A specialist maker of warehouse equipment, which sells through dealers, needs a low mobile robot that drives under a loaded storage rack, lifts it and carries it to a picking station. The robot turns on the spot under a raised rack while the rack keeps its heading. It finds its way by codes stuck to the floor and one code under each rack.

It works indoors on dry sealed concrete, at 5 to 40 °C, in an area closed to people; ISO 3691-4 applies. Its state must be visible from the front. Dealers' fitters must be able to change the battery with the robot on its wheels and without a hoist.

The maker has a metalworking and assembly shop. Its regular suppliers cover castings, forgings, gears, plastics, rubber, extrusions, heat treatment, coating and electronics.

| Item | Target or limit |
|---|---|
| Volume | 400 a year |
| Payload | 1,000 kg; centre of mass up to 1.2 m high and 100 mm off the middle, both sideways and lengthwise |
| Racks (given) | 1,200 mm square; underside 295 mm above the floor; 1,100 mm clear between legs both ways |
| Rack's support (given) | at worst, two bearers 960 mm apart |
| Carried rack's feet | at least 20 mm off the floor |
| Speed, loaded | at least 1.4 m/s |
| Controlled stop from full speed | within 2.0 m |
| Lifting | within 6 s |
| Quarter turn of rack against robot | within 3.5 s |
| Floor ridges | 8 mm, all wheels still carrying |
| Own mass | at most 300 kg |
| Supply and shift | 48 V, 8 h |
| Works cost | at most 12,000 euros |

# The design

**1. What an off-centre tonne asks**

The payload weighs 9.81 kN. At 100 mm off both ways it tips with 9.81 × 0.1414 = 1.39 kN m. Stopping at 0.75 m/s² from 1.2 m up adds 1,000 × 0.75 × 1.2 = 900 N m. These moments, more than the weight, choose the layout.

**2. Fitting between the legs and under 295 mm**

The body is 1,180 × 870 mm, or 1,192 × 873 over contact strips and stop buttons. Its corners sweep a 1,381 mm circle, inside the legs' 1,100 × √2 = 1,556 mm. The deck top is at 268 mm, 27 mm under the rack. The deck is 1,040 mm long, to reach both bearers.

**3. Keeping the drive wheels loaded**

Two 200 mm drive wheels sit at mid-length, so that the robot spins about its centre; four castors steady it.

- Six rigid wheels lose: one ridge can unload a drive wheel.
- Sprung drive wheels lose: at a grip of 0.3, a loaded stop needs 1,263 × 0.75 / 0.3 = 3.2 kN on them. The empty robot weighs 2.6 kN, so the springs would lift it.
- I choose two rockers, each joining a drive wheel to a rear castor, and a pivoted beam with the front castors. The chassis stands on three pivots, and the drive wheels carry 435/615 × 280/460 = 43 % of any weight centred over the robot.

Rockers and beam are 19 mm S355 on 25 mm pins. Each pin runs in two 6205 bearings. Rubber buffers touch at 1.5° and steel stops the swing at 3°.

A 750 W servo through 20:1 gives 2.39 × 20 × 0.94 = 45 N m a wheel. Setting off at 0.5 m/s², with 1.5 % rolling resistance, needs (632 + 186) / 2 × 0.1 = 41 N m. The bought reducer is rated at 130 N m, and its output bearings carry the wheel.

**4. Lifting at four corners with one motor**

A central column would put the tipping moment into a bush some 64 mm long: 1.39 / 0.064 = 22 kN on each end. It would also block the cameras. Four screws 318 mm apart share it; the worst carries about 5.7 kN standing and 6.9 kN in a stop at 0.75 m/s². A motor for each screw would add three motors and drivers, so the cost aim decides for one motor and an idler gear that turns all four.

The screws are Tr30x6. The 750 W servo, through 25:1, gives 43.5 N m at the screws, and 2π × 43.5 × 0.35 / 0.006 = 15.9 kN of lift. Payload and lifted parts need 10.4 kN. At 35 % efficiency the threads hold the load by themselves.

Two 30 mm posts, 204 mm apart, take side force and the turntable's torque. Its peak of 400 N m puts 1.96 kN on each, on a 96 mm lever: 71 MPa.

**5. Turning the rack, not the cameras**

A slewing ring lies between lift plate and deck. The cameras stand on a fixed tower in its middle, one looking down and one up through the deck, so no slip ring is needed.

The rack's inertia is about 1,000 × (1.2² + 1.2²) / 12 = 240 kg m², or 265 with offset and deck. Reaching 64°/s in 1.5 s takes 197 N m, plus ring friction. The 400 W servo through 280:1 gives 220 N m rated and 400 peak.

The deck is 19 mm aluminium, solid over the ring and pocketed outside it. The pockets save 10.7 kg.

**6. Keeping a welded frame true**

The 6.35 mm base plate, 206 mm high walls and ribs are laser-cut or sawn S355. A casting would need a large pattern, and a frame machined from solid wastes money at 400 a year. Pads under screws, hub and pivots are faced only after welding and stress relief, with the seats bored in the same holding.

**7. Two ends from one tool**

Both end shells are 3 mm ABS, thermoformed on one tool and trimmed differently. Injection moulds this large don't suit the cost aim. A groove across the front lets the scanner look to both corners.

**8. Stopping before contact**

Full speed is 1.57 m/s. The stop takes 1.57² / (2 × 0.75) = 1.64 m, plus 0.16 m for 0.1 s of response.

If the supply fails, the spring brakes alone stop the robot. Brakes of 4 N m would do so at about 1.3 m/s², and with the load far off centre the lighter wheel would skid. So the wheel motors have brakes of 1.3 to 1.7 N m, each good for 800 J a stop; after rolling resistance, the stronger of an unequal pair takes 1,557 × 600 / 786 × 1.7 / 3 = 673 J. The strongest give (2 × 1.7 × 20 / 0.94 / 0.1 + 186) / 1,263 = 0.72 m/s², no harder than the controlled stop. The weakest, with no help from friction, give 2 × 1.3 × 20 / 0.1 / 1,263 = 0.41 m/s², and need 1.57² / (2 × 0.41) + 0.16 = 3.2 m. The scanner's field is therefore 3.4 m long at full speed. The lift motor has the same brake, since its threads hold the load.

Contact strips have 6 mm of travel, so they protect only the empty robot at 0.1 m/s: 2 mm of response and 2.5 mm of braking. A two-channel safety controller stops the drivers.

**9. Power and moving leads**

The bought battery is 48 V, 40 Ah. Leads to the rockers hang in loops; those from the lift hang in a full U, in highly flexible cable. Beside servos, reducers and battery, I buy castors, ring, bearings, drivers, scanner and cameras.

**Making**

- Frame, rockers, beam: laser-cut or sawn, welded, then machined.
- Brackets, side panels, covers: laser-cut; bent where needed.
- Lift screws, housings, nuts, posts: turned. Gears and pinions: hobbed; the small ones are hardened and ground.
- Wheel cores: sand-cast iron, turned, with TPU tyres moulded on.
- Deck: laser-cut, then routed. Lift plate: laser-cut, drilled and bored.
- End panel: injection moulded. Light bar: sawn from an extruded profile.

**Assembly and service**

1. Weld, relieve, machine and coat the frame; then clinch in its nuts.
2. Lower in the beam, and bring in the rockers from the sides.
3. Fit the screws. Level the nuts, then slide the idler into mesh; half a tooth is 6 / 30 / 2 = 0.1 mm of height.
4. Fit guides, lift drive, cameras, lift plate and ring.
5. Fit electrics, battery and skin; then deck, pad and top covers.

The covers slide out from under the deck. With the rear shell and charging bracket off, the battery slides out rearward once its plugs and two screws are out.

**Check against the brief**

- Payload: lift force met, 15.9 kN against 10.4. The front castors together carry up to 5.2 kN standing, and each reaches (5.2 + 0.9 / 0.615) / 2 = 3.3 kN in a stop at 0.75 m/s²; they are rated for 3.9 kN, to be confirmed at 1.57 m/s. The reducers' output bearings must still be confirmed for about 4.5 kN at the wheel. Weld fatigue is to be tested.
- Racks: met; 27 mm under the rack, and a 1,381 mm circle inside 1,556 mm. The deck passes the bearers by 40 mm at each end.
- Feet off the floor: 328 − 295 = 33 mm. The deck's ends may droop 4 to 6 mm, leaving about 27; to be tested with an offset load.
- Speed: met, 1.57 m/s against 1.4.
- Stop: 1.8 m by calculation. With the load off both ways the lighter wheel needs a grip of about 0.45, against 0.3 in section 3; to be tested. If the tyres fall short, full speed must drop to 1.4 m/s, where 0.53 m/s² stops it in 2.0 m.
- Lifting: met, 60 mm at 12 mm/s, 5 s of the 6, leaving 1 s for ramps.
- Quarter turn: met; at 64 / 1.5 = 42.7°/s², speeding up and slowing down take 2 × √(90 / 42.7) = 2.9 s of the 3.5.
- Ridges: wheel contact met; the worst pairing asks for about 1.9° of the 3°, the last 0.4° against the buffers. The loaded robot can't start from rest against a sharp ridge: with a centred load the 100 mm front castors ask 3.6 × 0.65 = 2.3 kN, and the drivers give 2 × 60 / 0.1 = 1.2 kN. A run-up, or larger wheels and more torque, must be worked out, then tested.
- Mass: met; the pieces add up to about 263 kg of the 300 allowed, against a first estimate of 230.
- Supply: 48 V met. Eight hours allow a mean of 1,920 / 8 = 240 W, but rolling loaded at full speed takes 186 × 1.57 / 0.94 = 311 W. Charging breaks must be worked out from the buyer's duty; to be tested.
- Battery change: met, no hoist: 22 kg, for two fitters.
- State seen from the front: met, by a green light bar and two red lamps.
- Cost: not costed; parts and hours must be summed against 12,000 euros before release. The single lift motor, shared forming tool and welded frame serve it.
- ISO 3691-4: to be assessed. Nothing watches the sides, so the closed area is essential.
- 5 to 40 °C: not shown; the heat under the closed covers must be worked out for 40 °C.

Before release the brakes alone must be tested from full speed with the load off both ways: they must stop the robot without a skid, and within the scanner's field.

design.py (build123d, millimetres) builds the pieces and their assembly, and ends with product, the parts list, where each made piece names the folder of its shop programs. Its other words: bodies: what moves as one, the first standing still; joins: how the copies of a body hold; joints: a tree, each at 0 in the pose drawn; stops: copies that meet at the end of a range; couples: gears, screws, belts and cables; rolls: how it runs on the floor; cables: drawn only; order: each copy with the way it comes from, and how far; show: about six seconds of the product at work; along: threaded on before the wire is fixed; bends: pressed aside as the other moves; carries: the load of its use; yearly: how many are made in a year; spec: the ratings, loads, sizes and flows of such a product; drives: what moves each axis; tools: tool points with their payload. Part 1 of 4:

FILE: design.py
"""Shelf-lifting warehouse robot for 1,000 kg: two drive wheels, a four-screw lift and a turntable.

The light bar is at the front (-y); the robot's own left is +x. Pieces that stand on an upright axis keep their heights above the floor.
"""

import functools
import math

from build123d import *


# ---------------------------------------------------------------- skin
LENGTH, WIDTH, CORNER = 1180, 870, 100
NOSE = -LENGTH / 2
FLOOR, BASE_T = 33, 6.35  # top and thickness of the base plate
BASE_Z = FLOOR - BASE_T
RIM, BEVEL_H, BEVEL_IN = 239, 18, 12
SEAM, SEAM_GAP = 390, 1
SHELL_T, CREASE_R = 3, 8
SHELL_DRAFT = 3  # the shells' sides lean in to leave the forming tool
GROOVE_Z, GROOVE_MOUTH, GROOVE_BACK, GROOVE_DEPTH = 112, 28, 22, 20
GROOVE_LIP, GROOVE_ROOT = 6, 3  # round enough for the hot sheet
GROOVE_WALL = NOSE + GROOVE_DEPTH + SHELL_T  # inner face behind the groove
NOTCH_HALF, NOTCH_TOP, NOTCH_SLANT = 316, 55, 16
SCAN_WINDOW, SCAN_WINDOW_Z = (50, 26, 3.5), 108
VENT_D, VENTS = 3.2, [(x, z) for x in (-9, -3, 3, 9) for z in (68, 74, 80, 86)]
CHARGE_Z, CHARGE_BLOCK, CHARGE_WINDOW = 178, (160, 56), (163, 59, 7)
SERVICE_BUTTONS = [(-180, CHARGE_Z), (-295, CHARGE_Z)]  # reset and brake release in the rear face
SKIN_T, SKIN_BEND = 1.52, 2
SIDE_FOOT, SIDE_HEAD = 403, 398  # inner edges of a side panel's flanges
SIDE_SCREWS, DRIVER_HOLE = [(409, y) for y in (-300, -110, 110, 300)], 12  # driven from above, through holes under the top covers
SIDE_RIM_SCREWS = [(407, y) for y in (-330, -40, 40, 330)]  # clear of the deck
STOP_Y, STOP_Z, STOP_D = 362, 160, 30
COVER_INSET, COVER_OPENING = 16, (-208, -306, 208, 212)
DECK_L, DECK_W, DECK_CORNER, DECK_HOLE = 1040, 760, 70, 165
DECK_TOP, DECK_EDGE_T, PAD_T, PAD_INSET = 268, 12.7, 3, 1.5
DECK_T, DECK_REBATE, DECK_SKIN, DECK_POCKET = 19.05, 16, 5, (130, 136, 12)  # solid over the ring and ribbed further out
DECK_POCKETS = [(u * x, v * y) for x, y in ((285, 80), (285, 244), (285, 422), (80, 422)) for u in (-1, 1) for v in (-1, 1)]
DECK_Z = DECK_TOP - PAD_T - DECK_T
PANEL_W, PANEL_BOTTOM, PANEL_CORNER, PANEL_GAP = 380, 144, 20, 0.4
PANEL_FLANGE, PANEL_FLANGE_T, PANEL_FLANGE_TOP = 10, 2.5, 214
BAR_L, BAR_Z = 280, (225, 235)
BUTTON, BUTTON_HOLE = (-152, 178), 22.3  # IEC 60947-5-1 panel hole
LAMPS, LAMP_D = [(-20, 180), (20, 180)], 8
CAMERA_COVER_BOLT_D, CAMERA_COVER_ANGLES = 96, (124, 141)
LIGHT_BOARD_Y, LIGHT_SCREWS = -571, [(-125, 208), (125, 208), (0, 194)]
BUMPER_D, BUMPER_PROUD = 29, 6  # its travel is enough at creeping speed only
STAY_X, STAY_W, STAY_T, STAY_FOOT, STAY_HEAD, STAY_HOLE = 242, 46, 2.28, 36, 32, 20
STAY_SCREW, STAY_STRIP_SCREWS = (-13, STAY_HOLE), [(-13, 45), (13, 45)]
BRACKET_Y, BRACKET_W, BRACKET_H, BRACKET_FOOT, BRACKET_HOLE = -430, 40, 50, 34, 25

# ---------------------------------------------------------------- chassis
WALL_T, WALL_BEND, WALL_X, WALL_FLANGE = 3.42, 4, 214, 34
WALL_Y, WALL_L = 100, 850
WALL_WINDOW, WALL_WINDOWS = (88, 128, 14), {"lift motor": (261, 162), "battery": (374, 124), "spare": (476, 124)}
TURN_WINDOW, GREASE_HOLE = (-302, 104, -230, 196, 14), 20  # each of the two motors draws off through a window; beside the wheels the walls are shut
CROSS_Y = (WALL_Y - WALL_L / 2, 312)  # front faces of the two cross walls
BAY_FRONT = CROSS_Y[0] + WALL_T
CROSS_WINDOW = (-18, 70, 54, 175, 10)  # toward its ends the front wall is whole, where the gussets meet it
CABLE_WINDOW, CABLE_WINDOWS = (60, 30, 10), [(-62, 137), (100, 159)]
BED_PLATE, BED_T = 9.53, 8  # the pads under all that must stand true are faced once the frame is welded and stress-relieved
BED_Z = FLOOR + BED_T
SCREW_PAD_D, HUB_PAD_D, SEAT_PAD, PAD_PLAY = 90, 176, (148, 100), 1
SEAT_BED = (124, 23, 8.5)  # the strip of a pad that is faced for a bearing seat
FLOOR_RIB, FRONT_RIB, REAR_RIB, SEAT_RIB = (9.525, 28.575), (6.35, 50.8), (9.525, 50.8), (12.7, 28.575)  # flat bars on edge, each side of the screws
FLOOR_RIB_Y, FRONT_RIB_Y, SLOT_PLAY = -100, -214, 0.4
FIXTURE_HOLES = [(-300, 320), (300, 320), (-150, -290), (150, -290)]  # by which the welded frame is screwed to the mill's table
GUSSET_T, GUSSET_ANGLE, GUSSET_HIGH, GUSSET_LOW = 4.76, 26, 115, 20
EYE_AT, EYE_D, EYE_H = (200, 545), 24, 21  # for M12 eyebolts DIN 580, clear of the deck; their welds leave the battery 9 mm a side
EYE_HOLE, EYE_SPIGOT, EYE_SPIGOT_L = 18, 17.7, 5
WIRE_Z, WIRE_L, WIRE_W, WIRE_TAB, WIRE_SCREW_Z, WIRE_SCREWS = 200, 760, 46, 40, 219, (-300, -80, 80, 300)
WHEEL_OPENING, CASTER_OPENING = (226, -86, 389, 86), 172  # a wheel has room to come off its pilot
MOTOR_OPENING = (229, -308, 319, -110)  # a rocker's motor has nothing under it to strike

# ---------------------------------------------------------------- running gear
WHEEL_D, WHEEL_W, TRACK, CORE_D = 200, 50, 700, 185
AXLE_Z = WHEEL_D / 2
CORE_RIM, CORE_WEB, CORE_HUB, CORE_HUB_D, CORE_DRAFT = 8, 8, 12, 88, 3
HUB_PILOT, HUB_BOLT_D = 40, 64
TRAVEL_X, TRAVEL_BOX, TRAVEL_NECK, TRAVEL_RATIO = 275, (90, 120), 140, 20
TRAVEL_BOLTS, TRAVEL_DOWELS = [(x, y) for x in (-32, 12) for y in (-45, 45)], [(-10, -45), (-10, 45)]
GEARBOX_PLATE, GEARBOX_PAD_T, TRAVEL_DOWEL_DEPTH = 12.7, 11, 10  # the pad is faced once it is welded to its arm
ARM_X, ARM_T, PLATE_T = 312, 19.05, 9.53
PIVOT_Y, PIVOT_Z, SWING = 180, 95, 3
SEAT_RIB_Y, REAR_RIB_Y = PIVOT_Y - (SEAT_PAD[0] + SEAT_RIB[0]) / 2, PIVOT_Y + (SEAT_PAD[0] + REAR_RIB[0]) / 2  # the rockers' pads lie between these two ribs
CASTER_NECK, GEARBOX_NECK, ARM_EYE, BEAM_EYE = 37, 50, 46, 38  # depth of an arm beside a pad; height of rocker and beam over their pivots
ARM_CORNER, ARM_THROAT = 12, 20  # radii of an arm's corners, and of those that lead to a pad
ARM_NOSE, ARM_TAB = (30, 12), (40, 8)  # an arm is let into each pad: its nose ends on top of a castor's, its tab in the edge of a gearbox's
PAD_SLOT, PAD_RECESS = 65, 3  # the recess in a castor pad's slot takes the lower welds
ROCKER_TOE, BEAM_TOE = (70, 90), (85, 97)  # from the pivot to the faces that land on the frame at the ends of the swing
REAR_CASTER_Y, BEAM_Y, FRONT_CASTER_X = 460, -435, 200
CASTER_H, CASTER_D, CASTER_TRAIL, CASTER_PLATE, CASTER_PLATE_T, CASTER_PITCH = 130, 100, 25, 110, 5, 84
PIN_D, PIN_HOLE = 25.01, 24.97
SPACER_D, SPACER_BORE, SPACER_T = 31.5, 25.5, 15
PIVOT_BEARING = (25, 52, 15)  # 6205
SEAT_W, SEAT_FOOT, SEAT_FOOT_T, SEAT_BOLT, SEAT_DOWEL, SEAT_LIP = 68, 112, 17, 44, 20, 44
SEAT_H, SEAT_SLOT = PIVOT_Z - BED_Z, 9
BUFFER_D, BUFFER_H, BUFFER_REACH, BUFFER_SWING, HEEL_HALF = 30, 12, 46, 1.5, 62  # a buffer cushions the second half of the swing
GUARD_X, GUARD_LEG_X, GUARD_Y, GUARD_TOP, GUARD_SCREW = (324, 395), 367, 112, 218, (381, 127)

# ---------------------------------------------------------------- lift and turntable
STROKE, OVERRUN = 60, 1  # the hard stops lie just beyond the limit switches
MODULE, BACKLASH = 3, 0.15
IDLER_TEETH, SCREW_TEETH, LIFT_TEETH, RING_TEETH, TURN_TEETH = 120, 30, 24, 126, 18
LIFT_RATIO, TURN_RATIO = 20, 40
SCREW_R, SCREW_ANGLES = MODULE * (IDLER_TEETH + SCREW_TEETH) / 2, (45, 135, 225, 315)
LIFT_R, LIFT_ANGLE = MODULE * (IDLER_TEETH + LIFT_TEETH) / 2, 78
TURN_R = MODULE * (RING_TEETH + TURN_TEETH) / 2
THREAD_D, LEAD, THREAD_DEPTH, THREAD_TIP, THREAD_ANGLE, NUT_BORE = 30, 6, 3.5, 2, 30, 24  # Tr30x6, ISO 2904
JOURNAL_D, JOURNAL_FIT, COLLAR_D, RELIEF_D, RELIEF_L = 25, 25.01, 38, 22.5, 10
SCREW_BEARING, IDLER_BEARING = (25, 52, 20.6), (160, 200, 20)  # 3205-2RS, 61832-2RS
BEARING_Z, GEAR_Z, GEAR_W = 36, 65, 22
GEAR_HUB_Z, GEAR_HUB_D = BEARING_Z + SCREW_BEARING[2], 36
HOUSING_D, HOUSING_NECK, HOUSING_LIP, HOUSING_TOP, HOUSING_FLANGE, HOUSING_FLANGE_T, HOUSING_BOLT_D = 60, 62, 45, 63, 88, 10, 74
CIRCLIP_T, CIRCLIP_GROOVE = 2, (55, 2.15)  # DIN 472, 52 x 2
PILOT_L, PILOT_PLAY = 5, 0.08
KEY, PINION_KEY, KEY_SEAT, KEYWAY = (8, 7, 20), (8, 7, 50), 4, 3.3  # DIN 6885 A
IDLER_Z, IDLER_BOSS, IDLER_LIP, IDLER_LIP_D, IDLER_WINDOW = 66, 222, 3, 190, (140, 44, 34)  # window: radius, width, degrees
HUB_D, HUB_BORE, HUB_SPIGOT, HUB_FOOT_D, HUB_HEAD_D, HUB_RING_T = 172, 122, 130, 150, 141, 6
HUB_TOP = IDLER_Z + IDLER_BEARING[2] + HUB_RING_T
GUIDE_X, GUIDE_D, GUIDE_TOP, GUIDE_BASE_T, GUIDE_HOLE = 102, 30, 242, 19.05, 88
GUIDE_FLANGE, GUIDE_FLANGE_T, GUIDE_BOLT_D, GUIDE_SPIGOT, GUIDE_SPIGOT_L = 64, 10, 48, 24, 8
BUSH_D, BUSH_L, BUSH_FLANGE, BUSH_SQUARE, BUSH_FLANGE_T, BUSH_BOLT_D, BUSH_PILOT = 45, 64, 74, 58, 10, 60, 10  # the sizes of LMKP30
RING_H, RING_BORE, RING_BALL_D, RING_INNER_H, RING_INNER_BOLT_D, RING_OUTER_BOLT_D = 40, 270, 319, 34, 289, 346
RING_DOWEL_DEPTH, RING_SLOT, RING_SLOT_DEPTH, RING_DOWEL_ANGLE = 14, 12, 11, 45  # of each ring's two dowels, one stands in a reamed hole and one in a radial slot
LIFT_T, LIFT_HALF, LIFT_NOSE, LIFT_OPENING, LIFT_NOTCH = 19.05, 202, 280, (138, 220), 80
LIFT_TOP = DECK_Z - RING_H
LIFT_Z = LIFT_TOP - LIFT_T
RING_GEAR_Z = LIFT_TOP + 6
NUT_D, NUT_L, NUT_THREAD_L, NUT_FLANGE, NUT_FLANGE_T, NUT_BOLT_D, NUT_RECESS = 46, 72, 42, 76, 12, 62, 38
NUT_HOLE, NUT_SCREW_HOLE = 40, 7  # the nuts have no pilot: each is tightened where its screw puts it
NUT_Z = LIFT_Z - NUT_L
NIPPLE_Z, NIPPLE_NECK, NIPPLE_TAP = LIFT_Z - NUT_FLANGE_T / 2, 10, 8
END_GAP = 0.3  # a shaft stops short of its end washer, which so clamps what sits on it
SCREW_FOOT = BEARING_Z + END_GAP
COLLAR_TOP, SCREW_TOP = NUT_Z - OVERRUN, NUT_Z + NUT_THREAD_L + STROKE + OVERRUN
END_WASHER_D, END_WASHER_T, STOP_WASHER_D, STOP_WASHER_T = 32, 4.76, 36, 6.35
POST_AF, POST_SPIGOT, POST_SPIGOT_L, POST_SEAT, POSTS = 19.05, 18, 4, 2.5, [(75, 5), (75, 72), (-72, -8)]
MOTOR_PLATE, MOTOR_PLATE_T, MOTOR_PLATE_Z = [(-88, -58), (60, -58), (90, -14), (90, 88), (-88, 88)], 6.35, 92.5
POST_H = MOTOR_PLATE_Z - FLOOR + 2 * POST_SEAT
FLAG_SCREWS, FLAG_Y, FLAG_TAB = [(-132, -226), (-116, -234)], -297, (70, 90)
LIMIT_X, LIMIT_SLOT = -108, (8, 12.4)  # a switch is set up or down in its slot
LIMIT_HEIGHTS = (FLAG_TAB[0], FLAG_TAB[1] + STROKE)  # the tab's leading edge reaches a switch at each end of the stroke
NIP_X, NIP_Y, NIP_L, NIP_FOOT, NIP_TOP, NIP_SCREWS = 34, -222, 58, 62, 241, [(51, -16), (51, 16)]  # guards beside the turn pinion
HOME, HOME_GAP = (-88, -223), 2.5  # the zero switch, and its gap to the deck
TOWER, TOWER_H, CAMERA_TRAY, CAMERA_TRAY_T, CAMERA_COVER, CAMERA_COVER_T = 42, 65, 108, 4.76, 132, 3
CAMERA_Z = HUB_TOP + GUIDE_BASE_T + TOWER_H

# servos: flange, pilot, bolt circle, bolt, shaft, shaft length, lengths of stator, brake and encoder
SERVO_750 = (80, 70, 90, 6, 19, 35, 100, 38, 24)
SERVO_400 = (60, 50, 70, 5, 14, 30, 78, 32, 20)
SOCKET_H = 16
# worm reducers NMRV 050 with hollow shaft
WORM_CENTRES, WORM_HALF, WORM_H, WORM_FACE, WORM_PILOT, WORM_PILOT_L, WORM_BOLT_D, WORM_TAP = 50, 60, 85, 80, 70, 3, 85, 10
WORM_BORE, WORM_HUB_D, WORM_HUB_L = 25, 40, 92
WORM_HUB_PROUD = (WORM_HUB_L - WORM_H) / 2
LIFT_HAND, TURN_HAND = -1, 1  # the side that the motor is on
TURN_SHAFT_HOLE, TURN_COUNTERBORE = 40, (14, 8.5)

# ---------------------------------------------------------------- electrics
TRAY_T, TRAY_Z, TRAY_HALF, TRAY_FRONT, TRAY_LEG = 2.28, 180, 288, -527, 90
TRAY_TOP = TRAY_Z + TRAY_T
TRAY_SLOT, TRAY_WALL_SCREWS, TRAY_FOOT_SCREWS = (-92, -378, 66, -352, 12), [(-170, 203), (0, 203), (170, 203)], [(-28, -508), (28, -508)]
ROW_Y = -455  # the row of units on the tray
CONTROLLER_X, SWITCH_X, IO_X, RADIO_X = -205, -65, 85, 230
CONTROLLER, SWITCH, RADIO = (140, 110, 44), (90, 110, 28), (80, 110, 26)
IO_BOARD, BOARD_T, IO_SCREWS, IO_STANDOFF = (160, 100), 1.6, [(x, y) for x in (-75, 0, 75) for y in (-45, 45)], 8
IO_PLUGS = {"lower limit": (-61, 36), "upper limit": (-46, 36), "zero": (-31, 36), "supply": (-14, 36), "controller": (14, 36), "right bus": (31, 36),
            "left bus": (48, 36), "relay": (65, 36), "light": (-50, -36), "button": (-25, -36), "switch": (-66, 0)}
PLUG_H = 9
JST = {"XH": (2.5, 4.9, 5.8, PLUG_H), "VH": (3.96, 3.9, 8.5, 16.5)}  # pitch, length beyond the end poles, width, and height with the plug in
# series, poles and leads of each kind of plug; only leads with the same pin-out and the same fuse share a kind
PLUGS = {"Supply plug": ("VH", 2, ["supply"]), "Controller plug": ("VH", 4, ["controller"]),
         "Two-pole plug": ("XH", 2, ["switch"]), "Three-pole plug": ("XH", 3, ["lower limit", "upper limit", "zero"]),
         "Board plug": ("XH", 4, ["right bus", "left bus"]), "Five-pole plug": ("XH", 5, ["relay"]), "Six-pole plug": ("XH", 6, ["light", "button"])}
PLUG_SERIES = {name: series for series, _, leads in PLUGS.values() for name in leads}
PIN_ROW, VH_HOLE = {"XH": 0.525, "VH": 0.55}, 1.7  # how far a header's pins stand off its middle; the holes for the thick ones
EAR, EAR_T = 6, 3  # screw centres lie this far outside a unit's case
DRIVER, CONVERTER, RELAY, BLOCK = (140, 36, 90), (140, 36, 70), (120, 45, 100), (110, 56, 42)
FUSE, CONTACTOR, PRECHARGE, RESISTOR, SPEAKER = (100, 36, 30), (64, 36, 66), (70, 36, 40), (165, 30, 60), (66, 53, 32)
DRIVERS_AT = [(340, -245), (-340, -245), (-384, 250), (380, -245)]  # left wheel, right wheel, lift, turntable
CONVERTER_AT, RELAY_AT, BLOCK_AT, RESISTOR_AT = (-380, -245), (372, -430), (319, -430), (-375, -430)
FUSE_AT, CONTACTOR_AT, PRECHARGE_AT, SPEAKER_AT = (239, 330), (384, 190), (384, 290), (-322, -440)
BATTERY, BATTERY_Y, BATTERY_LUG_T = (350, 200, 184), 422, 4
BATTERY_PINS, BATTERY_PIN_D = [(-150, 19), (150, 19)], 12  # two pins enter the rear wall
BATTERY_SCREWS = [(-105, 114), (105, 114)]  # behind the deck's edge
CHARGE_Y, CHARGE_W, CHARGE_SCREW_X, CHARGE_FOOT_Y = 557, 120, 40, 537
GROMMET_T, GROMMET_LIP = 2, 4
CLAMP, CLAMP_X, CLAMP_Z, CLAMP_SCREWS = (68, 16, 14), 92, 129, (-28, 28)  # holds the loops from the lift plate, level with the middle of their stroke
CLAMP_WAYS = {"zero": (-16, 4), "motor": (-1, 8), "encoder": (15, 6)}  # x and diameter
LOOP_R, LOOP_LEG = 35, 5  # the bends of those loops, and the straight length under a plug
BRIDGE_X, BRIDGE_W, BRIDGE_LUG, BRIDGE_TAB_Z = -73, 16, (-54, -54), 98
SCANNER_Y, SCANNER_Z, SCANNER_SCREWS = NOSE + GROOVE_DEPTH - 1, 57, [(-18, 72), (18, 72)]  # its axis lies in the groove

PITCH = {3: 0.5, 4: 0.7, 5: 0.8, 6: 1, 8: 1.25, 10: 1.5, 12: 1.75}
CLEAR = {3: 3.4, 4: 4.5, 5: 5.5, 6: 6.6, 8: 9, 10: 11, 12: 13.5}
CLINCH_HOLE = {4: 5.4, 5: 6.4}
SINK = 2.24  # countersink of ISO 10642, in screw diameters
LEAD_IN, SLIP, TIGHT = 0.5, 0.02, 0.02  # chamfer at a mouth; play of a located bore; interference of a bearing's outer ring or a dowel
TAP_DEPTH = {"shaft": 18, "hub foot": 18, "hub head": 14, "motor post": 16}
SEAT_DOWEL_DEPTH, HUB_DOWEL_DEPTH, REAM_STOP = 10, 10, 0.5
UP, DOWN = (Align.CENTER, Align.CENTER, Align.MIN), (Align.CENTER, Align.CENTER, Align.MAX)


# ---------------------------------------------------------------- helpers
def polar(radius, angle):
    return radius * math.cos(math.radians(angle)), radius * math.sin(math.radians(angle))


def circle_of(diameter, count, start=0):
    return [polar(diameter / 2, start + 360 * k / count) for k in range(count)]


def square_of(pitch):
    return [(x * pitch / 2, y * pitch / 2) for x in (-1, 1) for y in (-1, 1)]


def around(centres, points):
    return [(cx + x, cy + y) for cx, cy in centres for x, y in points]


def both_ends(points):
    """The points, and the same points turned half round."""
    return [*points, *((-x, -y) for x, y in points)]


def laid(place, points):
    """Where these points of a piece lie in the plan, once it is in this place."""
    return [tuple((place * Pos(x, y)).position)[:2] for x, y in points]


def at_height(points, z):
    return [(x, y, z) for x, y in points]


def ears(case):
    return [(-case[0] / 2 - EAR, 0), (case[0] / 2 + EAR, 0)]


def window(x0, y0, x1, y1, radius, mode=Mode.SUBTRACT):
    with Locations(((x0 + x1) / 2, (y0 + y1) / 2)):
        RectangleRounded(x1 - x0, y1 - y0, radius, mode=mode)


def circles(points, diameter):
    with Locations(*points):
        Circle(diameter / 2, mode=Mode.SUBTRACT)


def rod(diameter, z0, z1, at=((0, 0),), plane=Plane.XY, mode=Mode.ADD):
    with Locations(plane), Locations(*at_height(at, z0)):
        Cylinder(diameter / 2, z1 - z0, align=UP, mode=mode)


def bore(diameter, z0, z1, at=((0, 0),), plane=Plane.XY):
    rod(diameter, z0, z1, at, plane, Mode.SUBTRACT)


def brick(x0, y0, z0, x1, y1, z1, mode=Mode.ADD):
    with Locations(((x0 + x1) / 2, (y0 + y1) / 2, (z0 + z1) / 2)):
        Box(abs(x1 - x0), abs(y1 - y0), abs(z1 - z0), mode=mode)


def sink(diameter, plane, at=((0, 0),)):
    """Countersinks of 90 degrees in the face that this plane lies in."""
    with Locations(plane), Locations(*at):
        Cone(0, diameter / 2, diameter / 2, align=DOWN, mode=Mode.SUBTRACT)


def drill_depth(size, depth):
    return depth + 3 * PITCH[size]


def blind_thread(size, depth, plane, at=((0, 0),)):
    bore(size, -depth, 0, at, plane)
    bore(size - PITCH[size], -drill_depth(size, depth), 0, at, plane)


def ream_drill(diameter):
    return round(diameter - 0.2, 1) if diameter < 13 else round(diameter) - 0.5


def reamed_hole(diameter, depth, plane, at):
    bore(diameter, -depth, 0, at, plane)
    bore(ream_drill(diameter), -depth - REAM_STOP, 0, at, plane)


def top_at(z):
    return Plane.XY.offset(z)


def bottom_at(z):
    """A face that looks down; x stays, y is turned round."""
    return Plane((0, 0, z), x_dir=(1, 0, 0), z_dir=(0, 0, -1))


def turned(*profile):
    """Half section of a round piece from (diameter, z) corners; a third number chamfers that corner."""
    with BuildSketch(Plane.XZ) as section:
        Polygon(*[(corner[0] / 2, corner[1]) for corner in profile], align=None)
        for d, z, size in (corner for corner in profile if len(corner) == 3):
            chamfer(section.vertices().sort_by_distance((d / 2, z, 0))[0], size)
    return section.sketch


def folded(path, thickness, radius, plane):
    """Section of a bent sheet along its middle line."""
    with BuildSketch(plane) as section:
        with BuildLine():
            FilletPolyline(*path, radius=radius + thickness / 2)
        trace(line_width=thickness)
    return section.sketch


def gear_outline(teeth, z):
    """Involute teeth of 20 degrees; a tooth lies on +x."""
    pitch = MODULE * teeth / 2
    base, tip, root = pitch * math.cos(math.radians(20)), pitch + MODULE, pitch - 1.25 * MODULE
    involute = lambda r: math.tan(a := math.acos(min(base / r, 1))) - a
    half = lambda r: math.degrees((math.pi * MODULE / 2 - BACKLASH) / 2 / pitch + involute(pitch) - involute(r))
    foot, step = max(base, root), 360 / teeth
    flank = (foot, foot + 0.4 * (tip - foot), tip)
    edges = []
    for k in range(teeth):
        for side in (-1, 1):
            edges.append(Edge.make_three_point_arc(*(polar(r, k * step + side * half(r)) for r in flank)))
            if foot > root:
                edges.append(Edge.make_line(*(polar(r, k * step + side * half(r)) for r in (root, foot))))
        edges.append(Edge.make_three_point_arc(*(polar(tip, k * step + s * half(tip)) for s in (-1, 0, 1))))
        edges.append(Edge.make_three_point_arc(*(polar(root, k * step + a) for a in (half(root), step / 2, step - half(root)))))
    return Face(Wire(edges)).moved(Pos(0, 0, z))


def thread_groove(root, outward, z0, turns):
    """The groove of the trapezoidal thread, turn by turn, from height z0 on +x."""
    depth = THREAD_DEPTH + 0.5
    mouth = THREAD_TIP / 2 + depth * math.tan(math.radians(THREAD_ANGLE / 2))
    corners = [(root, -THREAD_TIP / 2), (root + outward * depth, -mouth), (root + outward * depth, mouth), (root, THREAD_TIP / 2)]
    section = Face(Wire.make_polygon([(r, 0, z) for r, z in corners]))
    turn = Solid.sweep(section, Edge.make_helix(LEAD, LEAD, root), is_frenet=True)
    return [turn.moved(Pos(0, 0, z0 + k * LEAD)) for k in range(turns)]


def half_width(y, inset):
    """Of the body at y: the end shells narrow by their draft."""
    return WIDTH / 2 - inset - (abs(y) - SEAM) * math.tan(math.radians(SHELL_DRAFT))


def body_plan(inset):
    end = LENGTH / 2 - inset
    side = [(half_width(y, inset), y) for y in (-end, -SEAM, SEAM, end)]
    with BuildSketch() as plan:
        Polygon(*both_ends(side), align=None)
        fillet([v for v in plan.vertices() if abs(v.Y) > SEAM + 1], CORNER - inset)
    return plan.sketch


# ---------------------------------------------------------------- hole patterns
SIDES = (1, -1)  # left, right
CASTERS = [(s * ARM_X, REAR_CASTER_Y) for s in SIDES] + [(s * FRONT_CASTER_X, BEAM_Y) for s in SIDES]
SEAT_OFFSET = ARM_T / 2 + SPACER_T
SEAT_MIDDLES = (SEAT_OFFSET + ARM_T / 2, -SEAT_OFFSET - ARM_T / 2)
SEAT_BOLTS = [(u, m) for m in SEAT_MIDDLES for u in (-SEAT_BOLT, SEAT_BOLT)]
# One seat of each pivot stands on two dowels.  A third, in the slot of the other seat, holds the pivot square and lets that seat find its place along it.
SEAT_PINS = [(-SEAT_DOWEL, SEAT_MIDDLES[0]), (SEAT_DOWEL, SEAT_MIDDLES[0]), (0, SEAT_MIDDLES[1])]
SEAT_BUFFERS = [(-BUFFER_REACH, 0), (BUFFER_REACH, 0)]
SEAT_PADS = [*(Pos(s * ARM_X, PIVOT_Y, FLOOR) * Rot(0, 0, -90 * s) for s in SIDES), Pos(0, BEAM_Y, FLOOR) * Rot(0, 0, 180)]
SEAT_SCREWS, SEAT_DOWELS, BUFFERS = ([point for pad in SEAT_PADS for point in laid(pad, points)] for points in (SEAT_BOLTS, SEAT_PINS, SEAT_BUFFERS))
SCREWS = [polar(SCREW_R, a) for a in SCREW_ANGLES]
LIFT_PINION, TURN_PINION = polar(LIFT_R, LIFT_ANGLE), (0, -TURN_R)
GUIDES = [(GUIDE_X, 0), (-GUIDE_X, 0)]
HOUSING_SCREWS = around(SCREWS, circle_of(HOUSING_BOLT_D, 4))
NUT_SCREWS = around(SCREWS, circle_of(NUT_BOLT_D, 4))
BUSH_SCREWS, GUIDE_SCREWS = (around(GUIDES, circle_of(d, 4, 45)) for d in (BUSH_BOLT_D, GUIDE_BOLT_D))
MOTOR_POSTS, EYES = around([LIFT_PINION], POSTS), both_ends([(s * EYE_AT[0], EYE_AT[1]) for s in SIDES])
HUB_CLOCK = [polar(HUB_FOOT_D / 2, 22.5)]  # the dowel that clocks the hub, and with it the guides, to the screws
HUB_FOOT_SCREWS, HUB_HEAD_SCREWS, HUB_DOWELS = circle_of(HUB_FOOT_D, 8), circle_of(HUB_HEAD_D, 8, 22.5), circle_of(HUB_HEAD_D, 2, 90)
RING_SCREWS, RING_DOWELS = circle_of(RING_INNER_BOLT_D, 8, 22.5), circle_of(RING_INNER_BOLT_D, 2, RING_DOWEL_ANGLE)
DECK_SCREWS, DECK_DOWELS = circle_of(RING_OUTER_BOLT_D, 24, 7.5), circle_of(RING_OUTER_BOLT_D, 2)
REDUCER_SCREWS = circle_of(WORM_BOLT_D, 4, 45)
TURN_REDUCER_SCREWS = around([TURN_PINION], REDUCER_SCREWS)
GUARD_SCREWS = [(s * GUARD_SCREW[0], e * GUARD_SCREW[1]) for s in SIDES for e in (-1, 1)]
BRACKETS = [Pos(s * half_width(BRACKET_Y, SHELL_T), BRACKET_Y, FLOOR) * Rot(0, 0, s * (90 - SHELL_DRAFT)) for s in SIDES]
STAYS = [(s * STAY_X, GROOVE_WALL) for s in SIDES]
STAY_NUTS, STRIP_SCREWS = around(STAYS, [(0, STAY_HOLE)]), around([(x, 0) for x, _ in STAYS], STAY_STRIP_SCREWS)
STAY_SCREWS = both_ends(around(STAYS, [STAY_SCREW]))
SKIN_SCREWS = both_ends([*SIDE_SCREWS, *(point for place in BRACKETS for point in laid(place, [(0, BRACKET_HOLE)]))])
COVER_SCREWS = both_ends([*SIDE_RIM_SCREWS, *STAY_NUTS])
FLOOR_UNITS = [(FUSE_AT, FUSE), *((at, DRIVER) for at in DRIVERS_AT), (CONVERTER_AT, CONVERTER), (RELAY_AT, RELAY), (BLOCK_AT, BLOCK), (CONTACTOR_AT, CONTACTOR),
               (PRECHARGE_AT, PRECHARGE), (RESISTOR_AT, RESISTOR)]
FLOOR_UNIT_SCREWS = [(x, y + e) for (x, y), case in FLOOR_UNITS for e, _ in ears(case)] + around([SPEAKER_AT], square_of(SPEAKER[1]))
TRAY_UNIT_SCREWS = [(x + e, ROW_Y) for x, case in ((CONTROLLER_X, CONTROLLER), (SWITCH_X, SWITCH), (RADIO_X, RADIO)) for e, _ in ears(case)]
CHARGE_FOOT_SCREWS = [(s * CHARGE_SCREW_X, CHARGE_FOOT_Y) for s in SIDES]
CLAMP_WALL_SCREWS, BRIDGE_WALL_SCREW = [(CLAMP_X + x, CLAMP_Z) for x in CLAMP_SCREWS], (BRIDGE_X, BRIDGE_TAB_Z)
NIP_GUARD_SCREWS = around([(0, NIP_Y)], both_ends(NIP_SCREWS))
CAMERA_EARS = [(36, 14), (-36, -14)]
CAMERA_SCREWS = [*CAMERA_EARS, *((-x, y) for x, y in CAMERA_EARS)]
CAMERA_COVER_SCREWS = both_ends([polar(CAMERA_COVER_BOLT_D / 2, a) for a in CAMERA_COVER_ANGLES])
BASE_THREADS = {
    4: FLOOR_UNIT_SCREWS,
    5: GUARD_SCREWS + TRAY_FOOT_SCREWS + CHARGE_FOOT_SCREWS + SKIN_SCREWS + STAY_SCREWS,
    6: around([(0, BATTERY_Y)], BATTERY_SCREWS),
}
BASE_HOLES = {6: HOUSING_SCREWS, 8: HUB_FOOT_SCREWS + MOTOR_POSTS + SEAT_SCREWS + SEAT_DOWELS + BUFFERS + FIXTURE_HOLES}
LIFT_THREADS = {4: FLAG_SCREWS, 5: NIP_GUARD_SCREWS, 6: BUSH_SCREWS, 8: RING_SCREWS}


# ================================================================ made pieces: chassis
def make_base_plate():
    with BuildPart() as plate:
        with BuildSketch(top_at(BASE_Z)):
            add(body_plan(SHELL_T))
            circles(CASTERS, CASTER_OPENING)
            for x0, y0, x1, y1 in (WHEEL_OPENING, MOTOR_OPENING):
                window(x0, y0, x1, y1, 12)
                window(-x1, y0, -x0, y1, 12)
            circles(EYES, EYE_HOLE)
            circles([(0, 0)], HUB_SPIGOT)
            circles(SCREWS, HOUSING_D)
            circles(around([SPEAKER_AT], [(0, 0), *circle_of(38, 6)]), 10)
            circles(HUB_CLOCK, 8 + SLIP)
            for size, points in BASE_THREADS.items():
                circles(points, size)
            for size, points in BASE_HOLES.items():
                circles(points, CLEAR[size])
        extrude(amount=BASE_T)
        bore(POST_SPIGOT, FLOOR - POST_SEAT, FLOOR, MOTOR_POSTS)
        sink(HUB_SPIGOT + 2 * LEAD_IN, top_at(FLOOR))
        sink(HOUSING_D + 2 * LEAD_IN, top_at(FLOOR), SCREWS)
    return plate.part


def bed(outline, *holes):
    """A pad of the frame; holes are (points, diameter)."""
    with BuildPart() as pad:
        with BuildSketch():
            add(outline)
            for points, diameter in holes:
                circles(points, diameter)
        extrude(amount=BED_T)
    return pad.part


def make_screw_pad():
    return bed(Circle(SCREW_PAD_D / 2), ([(0, 0)], HOUSING_D + 2 * PAD_PLAY), (circle_of(HOUSING_BOLT_D, 4), CLEAR[6]))


def make_hub_pad():
    return bed(Circle(HUB_PAD_D / 2), ([(0, 0)], HUB_SPIGOT + 2 * PAD_PLAY), (HUB_FOOT_SCREWS + HUB_CLOCK, CLEAR[8]))


def make_seat_pad():
    """The pivot runs along y; the buffers stand between its two seats."""
    with BuildPart() as pad:
        with BuildSketch():
            RectangleRounded(*SEAT_PAD, 4)
            circles(SEAT_BOLTS + SEAT_BUFFERS, 8)
            circles(SEAT_PINS, 6 - TIGHT)
        extrude(amount=BED_PLATE)
        with BuildSketch(top_at(BED_T)):
            with Locations(*[(0, middle) for middle in SEAT_MIDDLES]):
                RectangleRounded(*SEAT_BED)
        extrude(amount=BED_PLATE - BED_T, mode=Mode.SUBTRACT)
    return pad.part


EYE_PROFILE = [(12, -EYE_SPIGOT_L), (EYE_SPIGOT, -EYE_SPIGOT_L, LEAD_IN), (EYE_SPIGOT, 0), (EYE_D, 0), (EYE_D, EYE_H, 1), (12, EYE_H)]


def make_eye_boss():
    with BuildPart() as boss:
        revolve(turned(*EYE_PROFILE), Axis.Z)
    return boss.part


def make_left_wall():
    middle, top = WALL_X + WALL_T / 2, RIM - WALL_T / 2
    grease = polar(SCREW_R + NUT_FLANGE / 2 + NIPPLE_NECK, SCREW_ANGLES[0])[1]
    with BuildPart() as wall:
        extrude(folded([(middle, FLOOR), (middle, top), (WALL_X + WALL_FLANGE, top)], WALL_T, WALL_BEND, Plane.XZ.offset(-WALL_Y)), amount=WALL_L / 2, both=True)
        with BuildSketch(Plane.YZ.offset(WALL_X)):
            with Locations(*WALL_WINDOWS.values()):
                RectangleRounded(*WALL_WINDOW)
            window(*TURN_WINDOW, Mode.ADD)
            with Locations((-grease, NIPPLE_Z), (grease, NIPPLE_Z)):
                Circle(GREASE_HOLE / 2)
            with Locations(*[(WALL_Y + y, WIRE_SCREW_Z) for y in WIRE_SCREWS]):
                Circle(CLINCH_HOLE[5] / 2)
            for y, (width, height) in ((SEAT_RIB_Y, SEAT_RIB), (REAR_RIB_Y, REAR_RIB)):
                with Locations((y, FLOOR)):
                    Rectangle(width + SLOT_PLAY, height, align=(Align.CENTER, Align.MIN))
        extrude(amount=WALL_T, mode=Mode.SUBTRACT)
    return wall.part


def make_right_wall():
    left = make_left_wall()
    with BuildPart() as wall:
        mirror(left, about=Plane.YZ)
    return wall.part


RIBS = {"Floor rib": (2 * WALL_X, *FLOOR_RIB), "Front rib": (2 * WALL_X, *FRONT_RIB),
        "Rear rib": (2 * ARM_X + SEAT_PAD[1], *REAR_RIB), "Seat rib": (2 * ARM_X + ARM_T, *SEAT_RIB)}


def rib(name):
    with BuildPart() as bar:
        Box(*RIBS[name], align=UP)
    return bar.part


def make_floor_rib():
    """With the other three ribs, it keeps the lift screws upright under load."""
    return rib("Floor rib")


def make_front_rib():
    return rib("Front rib")


def make_rear_rib():
    """Runs through the side walls and behind the rockers' pads; a rocker lands on it when its castor drops."""
    return rib("Rear rib")


def make_seat_rib():
    """Runs through the side walls and ahead of the rockers' pads; a rocker lands on it when its wheel drops."""
    return rib("Seat rib")


GUSSET_L = (WALL_X - SEAT_PAD[0] / 2) / math.cos(math.radians(GUSSET_ANGLE))


def make_prow_gusset():
    """Takes the caster beam's load from its pad to a side wall; x runs along it, y upward."""
    with BuildPart() as gusset:
        with BuildSketch(top_at(-GUSSET_T / 2)):
            Polygon((0, 0), (GUSSET_L, 0), (GUSSET_L, GUSSET_LOW), (0, GUSSET_HIGH), align=None)
        extrude(amount=GUSSET_T)
    return gusset.part


def make_front_wall():
    with BuildPart() as wall:
        with BuildSketch(Plane.XZ):
            with Locations((0, FLOOR)):
                Rectangle(2 * WALL_X, RIM - FLOOR, align=(Align.CENTER, Align.MIN))
            window(*CROSS_WINDOW)
            with Locations(*CABLE_WINDOWS):
                RectangleRounded(*CABLE_WINDOW, mode=Mode.SUBTRACT)
            circles(TRAY_WALL_SCREWS, CLINCH_HOLE[5])
            circles([*CLAMP_WALL_SCREWS, BRIDGE_WALL_SCREW], 4)
            with Locations(*[(LIMIT_X, z) for z in LIMIT_HEIGHTS]):
                SlotCenterToCenter(*LIMIT_SLOT, rotation=90, mode=Mode.SUBTRACT)
        extrude(amount=-WALL_T)
    return wall.part


def make_rear_wall():
    with BuildPart() as wall:
        with BuildSketch(Plane.XZ):
            with Locations((0, FLOOR)):
                Rectangle(2 * WALL_X, RIM - FLOOR, align=(Align.CENTER, Align.MIN))
            with Locations((0, (FLOOR + RIM) / 2)), GridLocations(134, 0, 3, 1):
                RectangleRounded(104, 130, 18, mode=Mode.SUBTRACT)
            circles(around([(0, FLOOR)], BATTERY_PINS), BATTERY_PIN_D + 1)
        extrude(amount=-WALL_T)
    return wall.part


def make_wire_plate():
    """A shelf along the side wall that takes the looms past the rocker."""
    back, shelf = WALL_X + WALL_T + SKIN_T / 2, WIRE_Z + SKIN_T / 2
    path = [(back, WIRE_SCREW_Z + 9), (back, shelf), (back + WIRE_W, shelf), (back + WIRE_W, shelf + 11)]
    with BuildPart() as plate:
        extrude(folded(path, SKIN_T, SKIN_BEND, Plane.XZ), amount=WIRE_L / 2, both=True)
        with BuildSketch(top_at(WIRE_Z)):  # it hangs on four tabs, which leave the wall's windows free
            with Locations((back, 0)):
                Rectangle(10, WIRE_L)
            with Locations(*[(back, y) for y in WIRE_SCREWS]):
                Rectangle(10, WIRE_TAB, mode=Mode.SUBTRACT)
        extrude(amount=RIM - WIRE_Z, mode=Mode.SUBTRACT)
        bore(CLEAR[5], WALL_X, WALL_X + 10, [(y, WIRE_SCREW_Z) for y in WIRE_SCREWS], Plane.YZ)
        with BuildSketch(top_at(WIRE_Z)):  # for cable ties
            with Locations((back + WIRE_W / 2, 0)), GridLocations(24, 120, 2, 6):
                SlotOverall(10, 4, rotation=90)
        extrude(amount=SKIN_T, mode=Mode.SUBTRACT)
    return plate.part


def make_wheel_guard():
    foot, shoulder, end = FLOOR + SKIN_T / 2, 160, GUARD_SCREW[1] + 11
    half = [(end, foot), (GUARD_Y, foot), (GUARD_Y, shoulder), (GUARD_Y - GUARD_TOP + shoulder, GUARD_TOP)]
    with BuildPart() as guard:
        section = folded([*half, *((-y, z) for y, z in half[::-1])], SKIN_T, SKIN_BEND, Plane.YZ.offset(GUARD_X[0]))
        extrude(section, amount=GUARD_X[1] - GUARD_X[0], dir=(1, 0, 0))
        brick(GUARD_X[0], -end, FLOOR, GUARD_LEG_X, end, shoulder - 20, Mode.SUBTRACT)  # room for the rocker's pad
        bore(CLEAR[5], FLOOR, FLOOR + SKIN_T, GUARD_SCREWS[:2])
    return guard.part


# ================================================================ made pieces: running gear
# how far under its pivot the flat face lies that meets the buffers
HEEL = (PIVOT_Z - FLOOR - BED_PLATE - BUFFER_H - (BUFFER_REACH + BUFFER_D / 2) * math.sin(math.radians(BUFFER_SWING))) / math.cos(math.radians(BUFFER_SWING))


def toe(z, *places):
    """Corners of an arm's underside, which lies flat on steel of this height at the end of the swing."""
    return [(x, (z - PIVOT_Z + abs(x) * math.sin(math.radians(SWING))) / math.cos(math.radians(SWING))) for x in places]


def caster_end(x):
    """Corners of an arm over the castor at x, from its underside round to its back; it runs on at full depth into the pad's slot."""
    edge, under, pad = x - CASTER_PLATE / 2, CASTER_H + PAD_RECESS - PIVOT_Z, CASTER_H + PLATE_T - PIVOT_Z
    step, tip = edge + PAD_SLOT - SLOT_PLAY, x + ARM_NOSE[0]
    return [(edge - ARM_THROAT, under), (step, under), (step, pad), (tip, pad), (tip, pad + ARM_NOSE[1]), (edge, under + CASTER_NECK)]


def corners_of(sketch, points):
    return [sketch.vertices().sort_by_distance((x, y, 0))[0] for x, y in points]

def make_rocker_arm():
    """Flat about its pivot: x runs rearward, y upward."""
    wheel, gearbox, tab = -PIVOT_Y, AXLE_Z + TRAVEL_BOX[1] / 2 + GEARBOX_PAD_T - PIVOT_Z, ARM_TAB[0] / 2
    throat, end = (wheel + 86, gearbox), caster_end(REAR_CASTER_Y - PIVOT_Y)
    front_toe, rear_toe = toe(FLOOR + SEAT_RIB[1], -ROCKER_TOE[1], -ROCKER_TOE[0]), toe(FLOOR + REAR_RIB[1], HEEL_HALF, ROCKER_TOE[1])
    back = [(-12, ARM_EYE), (wheel + 100, gearbox + GEARBOX_NECK), (wheel + 55, gearbox + GEARBOX_NECK)]
    with BuildPart() as arm:
        with BuildSketch(top_at(-ARM_T / 2)) as profile:
            Polygon((wheel - 50, gearbox), (wheel - tab, gearbox), (wheel - tab, gearbox - ARM_TAB[1]), (wheel + tab, gearbox - ARM_TAB[1]), (wheel + tab, gearbox), throat,
                    *front_toe, (-HEEL_HALF, -HEEL), (HEEL_HALF, -HEEL), *rear_toe, *end, *back, (wheel - 50, gearbox + ARM_NOSE[1]), align=None)
            fillet(corners_of(profile, [throat, end[0], end[-1], *back]), ARM_THROAT)
            fillet(corners_of(profile, [front_toe[1], rear_toe[0]]), ARM_CORNER)
            circles([(0, 0)], PIN_HOLE)
            circles([(-52, 8)], 40)
        extrude(amount=ARM_T)
        sink(PIN_HOLE + 2 * LEAD_IN, top_at(ARM_T / 2))
    return arm.part


def make_caster_beam():
    """Flat about its pivot; its toes land on the base plate."""
    heel, end = (SEAT_PAD[0] / 2 + 2, -HEEL), caster_end(FRONT_CASTER_X)
    back = [(FRONT_CASTER_X - 80, end[-1][1]), (35, BEAM_EYE)]
    half = [heel, *toe(FLOOR, *BEAM_TOE), *end, *back]
    with BuildPart() as beam:
        with BuildSketch(top_at(-ARM_T / 2)) as profile:
            Polygon(*half, *((-x, y) for x, y in half[::-1]), align=None)
            for points, radius in (([end[0], end[-1], *back], ARM_THROAT), ([heel], ARM_CORNER)):
                fillet(corners_of(profile, [(s * x, y) for x, y in points for s in SIDES]), radius)
            circles([(0, 0)], PIN_HOLE)
            circles([(-66, 6), (66, 6)], 48)
        extrude(amount=ARM_T)
        sink(PIN_HOLE + 2 * LEAD_IN, top_at(ARM_T / 2))
    return beam.part


def make_gearbox_pad():
    """Its face, z = 0, and its two dowels lay the wheel's axle parallel to the rocker's pivot."""
    arm = ARM_X - TRAVEL_X
    with BuildPart() as pad:
        with BuildSketch():
            window(-TRAVEL_BOX[0] / 2, -TRAVEL_BOX[1] / 2, arm + ARM_T / 2, TRAVEL_BOX[1] / 2, 5, Mode.ADD)
            with Locations((arm, 0)):
                Rectangle(ARM_T + SLOT_PLAY, ARM_TAB[0] + SLOT_PLAY, mode=Mode.SUBTRACT)
            circles(TRAVEL_BOLTS, CLEAR[8])
            circles(TRAVEL_DOWELS, 8 - TIGHT)
        extrude(amount=GEARBOX_PAD_T)
    return pad.part


def make_caster_pad():
    """Its slot opens toward the pivot; the arm is welded along both sides of it, above and below."""
    with BuildPart() as pad:
        with BuildSketch():
            RectangleRounded(CASTER_PLATE, CASTER_PLATE, 10)
            with Locations((0, -CASTER_PLATE / 2)):
                Rectangle(ARM_T + SLOT_PLAY, PAD_SLOT, align=(Align.CENTER, Align.MIN), mode=Mode.SUBTRACT)
            circles(square_of(CASTER_PITCH), 8)
        extrude(amount=PLATE_T)
    return pad.part


SEAT_SOLE = Plane((0, -SEAT_H, ARM_T / 2), x_dir=(1, 0, 0), z_dir=(0, -1, 0))


def make_bearing_seat():
    """Flat about its bore, which opens to z = 0."""
    with BuildPart() as seat:
        with BuildSketch() as profile:
            Circle(SEAT_W / 2)
            Rectangle(SEAT_W, SEAT_H, align=(Align.CENTER, Align.MAX))
            with Locations((0, -SEAT_H)):
                Rectangle(SEAT_FOOT, SEAT_FOOT_T, align=(Align.CENTER, Align.MIN))
            fillet([v for v in profile.vertices() if abs(v.Y + SEAT_H - SEAT_FOOT_T) < 0.1], 3)
            circles([(0, 0)], SEAT_LIP)
        extrude(amount=ARM_T)
        bore(PIVOT_BEARING[1] - TIGHT, 0, PIVOT_BEARING[2])
        sink(PIVOT_BEARING[1] + 2 * LEAD_IN, bottom_at(0))
        bore(CLEAR[8], -SEAT_FOOT_T - 3, 0, [(-SEAT_BOLT, 0), (SEAT_BOLT, 0)], SEAT_SOLE)
        reamed_hole(6 + SLIP, SEAT_DOWEL_DEPTH, SEAT_SOLE, [(-SEAT_DOWEL, 0), (SEAT_DOWEL, 0)])
        with BuildSketch(SEAT_SOLE):
            SlotOverall(SEAT_SLOT, 6 + SLIP, rotation=90)
        extrude(amount=-SEAT_DOWEL_DEPTH, mode=Mode.SUBTRACT)
    return seat.part


PIN_HALF = SEAT_OFFSET + PIVOT_BEARING[2]
PIN_PROFILE = [(0, -PIN_HALF), (PIN_D, -PIN_HALF, 1), (PIN_D, PIN_HALF, 1), (0, PIN_HALF)]
SPACER_PROFILE = [(SPACER_BORE, 0), (SPACER_D, 0), (SPACER_D, SPACER_T, 0.3), (SPACER_BORE, SPACER_T)]


def make_pivot_pin():
    with BuildPart() as pin:
        revolve(turned(*PIN_PROFILE), Axis.Z)
    return pin.part


def make_pivot_spacer():
    with BuildPart() as spacer:
        revolve(turned(*SPACER_PROFILE), Axis.Z)
    return spacer.part


def core_section(stock=0):
    """Of the wheel core; with stock on the faces that are turned, of its casting."""
    lean, rim, face, hub = math.tan(math.radians(CORE_DRAFT)), CORE_D - 2 * CORE_RIM, WHEEL_W / 2 + stock, CORE_HUB / 2 + stock
    web, tread = CORE_WEB / 2, CORE_D + 2 * stock
    half = [(0 if stock else HUB_PILOT, hub), (CORE_HUB_D - 2 * (hub - web), hub), (CORE_HUB_D, web), (rim - 2 * (WHEEL_W / 2 - web) * lean, web),
            (rim + 2 * stock * lean, face), (tread, face)]
    crown = [(tread + face * lean, 0)] if stock else []
    with BuildSketch(Plane.XZ) as section:
        Polygon(*[(d / 2, z) for d, z in (*half, *crown, *((d, -z) for d, z in half[::-1]))], align=None)
        fillet([v for v in section.vertices() if abs(abs(v.Y) - web) < 0.01], 4)
    return section.sketch


def make_wheel_core():
    with BuildPart() as core:
        revolve(core_section(), Axis.Z)
        sink(HUB_PILOT + 2 * LEAD_IN, bottom_at(-CORE_HUB / 2))
        bore(CLEAR[8], -CORE_HUB, CORE_HUB, circle_of(HUB_BOLT_D, 6, 30))
    return core.part


def make_tyre():
    with BuildPart() as tyre:
        revolve(turned((CORE_D, -WHEEL_W / 2), (WHEEL_D, -WHEEL_W / 2, 3), (WHEEL_D, WHEEL_W / 2, 3), (CORE_D, WHEEL_W / 2)), Axis.Z)
    return tyre.part


# ================================================================ made pieces: lift and turntable
PILOT_Z, FLANGE_TOP = FLOOR - PILOT_L, BED_Z + HOUSING_FLANGE_T
HOUSING_PILOT, HOUSING_SEAT = HOUSING_D - PILOT_PLAY, SCREW_BEARING[1] - TIGHT
HOUSING_PROFILE = [(HOUSING_LIP, PILOT_Z), (HOUSING_PILOT, PILOT_Z, 1), (HOUSING_PILOT, BED_Z), (HOUSING_FLANGE, BED_Z), (HOUSING_FLANGE, FLANGE_TOP, LEAD_IN),
                   (HOUSING_NECK, FLANGE_TOP), (HOUSING_NECK, HOUSING_TOP, LEAD_IN), (HOUSING_SEAT, HOUSING_TOP, LEAD_IN), (HOUSING_SEAT, BEARING_Z), (HOUSING_LIP, BEARING_Z)]


def make_screw_housing():
    """The sealed bearing stands on its lip, under a circlip."""
    with BuildPart() as housing:
        revolve(turned(*HOUSING_PROFILE), Axis.Z)
        bore(CIRCLIP_GROOVE[0], GEAR_HUB_Z, GEAR_HUB_Z + CIRCLIP_GROOVE[1])
        bore(6, BED_Z, FLANGE_TOP, circle_of(HOUSING_BOLT_D, 4))
    return housing.part


def keyseat(shaft, key, z):
    """On the +x side of a shaft, about this height."""
    with BuildSketch(Plane.YZ.offset(shaft / 2 - KEY_SEAT)) as seat:
        with Locations((0, z)):
            SlotOverall(key[2], key[0], rotation=90)
    extrude(seat.sketch, amount=key[1], mode=Mode.SUBTRACT)


def keyway(shaft, z0, z1):
    brick(0, -KEY[0] / 2, z0, shaft / 2 + KEYWAY, KEY[0] / 2, z1, Mode.SUBTRACT)


KEY_Z = GEAR_Z + 9
SCREW_PHASE = 180 / SCREW_TEETH  # a gap of each screw gear faces the idler
SCREW_PROFILE = [(0, SCREW_FOOT), (JOURNAL_FIT, SCREW_FOOT, 1), (JOURNAL_FIT, GEAR_Z + GEAR_W), (COLLAR_D, GEAR_Z + GEAR_W), (COLLAR_D, COLLAR_TOP, LEAD_IN),
                 (RELIEF_D, COLLAR_TOP), (RELIEF_D, COLLAR_TOP + RELIEF_L), (THREAD_D, COLLAR_TOP + RELIEF_L), (THREAD_D, SCREW_TOP, 2), (0, SCREW_TOP)]
THREAD_START = COLLAR_TOP + RELIEF_L - LEAD * 0.75


def make_lift_screw():
    with BuildPart() as screw:
        revolve(turned(*SCREW_PROFILE), Axis.Z)
        for turn in thread_groove(THREAD_D / 2 - THREAD_DEPTH, 1, THREAD_START, math.ceil((SCREW_TOP - THREAD_START) / LEAD + 0.5)):
            add(turn, mode=Mode.SUBTRACT)
        keyseat(JOURNAL_D, KEY, KEY_Z)
        blind_thread(8, TAP_DEPTH["shaft"], top_at(SCREW_TOP))
        blind_thread(8, TAP_DEPTH["shaft"], bottom_at(SCREW_FOOT))
    return screw.part


NUT_PROFILE = [(NUT_BORE, NUT_Z), (NUT_D, NUT_Z, 1), (NUT_D, LIFT_Z - NUT_FLANGE_T), (NUT_FLANGE, LIFT_Z - NUT_FLANGE_T, LEAD_IN), (NUT_FLANGE, LIFT_Z),
               (NUT_RECESS, LIFT_Z, LEAD_IN), (NUT_RECESS, NUT_Z + NUT_THREAD_L), (NUT_BORE, NUT_Z + NUT_THREAD_L)]
NUT_THREAD_START = THREAD_START - LEAD * (1.5 + (SCREW_PHASE + SCREW_ANGLES[0]) / 360)
NIPPLE_SEAT = Plane((*polar(NUT_FLANGE / 2, SCREW_ANGLES[0]), NIPPLE_Z), z_dir=(*polar(1, SCREW_ANGLES[0]), 0))
NIPPLE_PASSAGE = (NUT_FLANGE - NUT_RECESS) / 2 + 1


def make_lift_nut():
    """Its recess is a grease cup, in which the thread stands while the lift is down."""
    with BuildPart() as nut:
        revolve(turned(*NUT_PROFILE), Axis.Z)
        for turn in thread_groove(NUT_BORE / 2 + THREAD_DEPTH, -1, NUT_THREAD_START, NUT_THREAD_L // LEAD + 2):
            add(turn, mode=Mode.SUBTRACT)
        bore(6, LIFT_Z - NUT_FLANGE_T, LIFT_Z, circle_of(NUT_BOLT_D, 4))
        bore(6, -NIPPLE_TAP, 0, plane=NIPPLE_SEAT)
        bore(6 - PITCH[6], -NIPPLE_PASSAGE, 0, plane=NIPPLE_SEAT)
    return nut.part


def make_screw_gear():
    top = GEAR_Z + GEAR_W
    with BuildPart() as gear:
        extrude(gear_outline(SCREW_TEETH, GEAR_Z), amount=GEAR_W, dir=(0, 0, 1))
        rod(GEAR_HUB_D, GEAR_HUB_Z, GEAR_Z)
        bore(JOURNAL_D + SLIP, GEAR_HUB_Z, top)
        sink(JOURNAL_D + 2 * LEAD_IN, bottom_at(GEAR_HUB_Z))
        sink(JOURNAL_D + 2 * LEAD_IN, top_at(top))
        keyway(JOURNAL_D, GEAR_HUB_Z, top)
    return gear.part


LIFT_REDUCER_Z = MOTOR_PLATE_Z + MOTOR_PLATE_T
LIFT_REACH, TURN_REACH = LIFT_REDUCER_Z - GEAR_Z - GEAR_W, RING_GEAR_Z - LIFT_Z  # from a reducer's face to its pinion's teeth
PINION_SHAFT, PINION_END = WORM_BORE - SLIP, WORM_H + WORM_HUB_PROUD - END_GAP


def pinion_profile(reach):
    return [(0, -reach), (END_WASHER_D, -reach), (END_WASHER_D, -WORM_HUB_PROUD), (PINION_SHAFT, -WORM_HUB_PROUD), (PINION_SHAFT, PINION_END, 1), (0, PINION_END)]


def pinion(teeth, reach):
    """Cut on the shaft that goes through its reducer, whose mounting face is z = 0."""
    with BuildPart() as shaft:
        extrude(gear_outline(teeth, -reach - GEAR_W), amount=GEAR_W, dir=(0, 0, 1))
        revolve(turned(*pinion_profile(reach)), Axis.Z)
        keyseat(WORM_BORE, PINION_KEY, WORM_H / 2)
        blind_thread(8, TAP_DEPTH["shaft"], top_at(PINION_END))
    return shaft.part


def make_lift_pinion():
    return pinion(LIFT_TEETH, LIFT_REACH)


def make_turn_pinion():
    return pinion(TURN_TEETH, TURN_REACH)


def idler_windows():
    radius, width, angle = IDLER_WINDOW
    with BuildSketch() as windows:
        with PolarLocations(0, 6):
            SlotArc(Edge.make_circle(radius, start_angle=-angle / 2, end_angle=angle / 2), width)
    return windows.sketch


IDLER_SEAT = IDLER_BEARING[1] - 0.03


def make_idler_gear():
    top = IDLER_Z + IDLER_BEARING[2]
    with BuildPart() as idler:
        extrude(gear_outline(IDLER_TEETH, IDLER_Z), amount=IDLER_BEARING[2], dir=(0, 0, 1))
        rod(IDLER_BOSS, top, top + IDLER_LIP)
        bore(IDLER_LIP_D, IDLER_Z, top + IDLER_LIP)
        bore(IDLER_SEAT, IDLER_Z, top)
        sink(IDLER_BEARING[1] + 2 * LEAD_IN, bottom_at(IDLER_Z))
        extrude(idler_windows(), amount=top, dir=(0, 0, 1), mode=Mode.SUBTRACT)
    return idler.part


HUB_PILOT_D, HUB_SEAT = HUB_SPIGOT - PILOT_PLAY, IDLER_BEARING[0] - 0.03  # g6: the inner ring slides on, and the bearing ring holds it down
HUB_PROFILE = [(HUB_BORE, PILOT_Z), (HUB_PILOT_D, PILOT_Z, 1), (HUB_PILOT_D, BED_Z), (HUB_D, BED_Z), (HUB_D, IDLER_Z), (HUB_SEAT, IDLER_Z), (HUB_SEAT, HUB_TOP, 1),
               (HUB_BORE, HUB_TOP, LEAD_IN)]


def make_idler_hub():
    with BuildPart() as hub:
        revolve(turned(*HUB_PROFILE), Axis.Z)
        blind_thread(8, TAP_DEPTH["hub foot"], bottom_at(BED_Z), HUB_FOOT_SCREWS)
        reamed_hole(8 - TIGHT, HUB_DOWEL_DEPTH, bottom_at(BED_Z), [(x, -y) for x, y in HUB_CLOCK])
        blind_thread(6, TAP_DEPTH["hub head"], top_at(HUB_TOP), HUB_HEAD_SCREWS)
        reamed_hole(6 - TIGHT, HUB_DOWEL_DEPTH, top_at(HUB_TOP), HUB_DOWELS)
    return hub.part
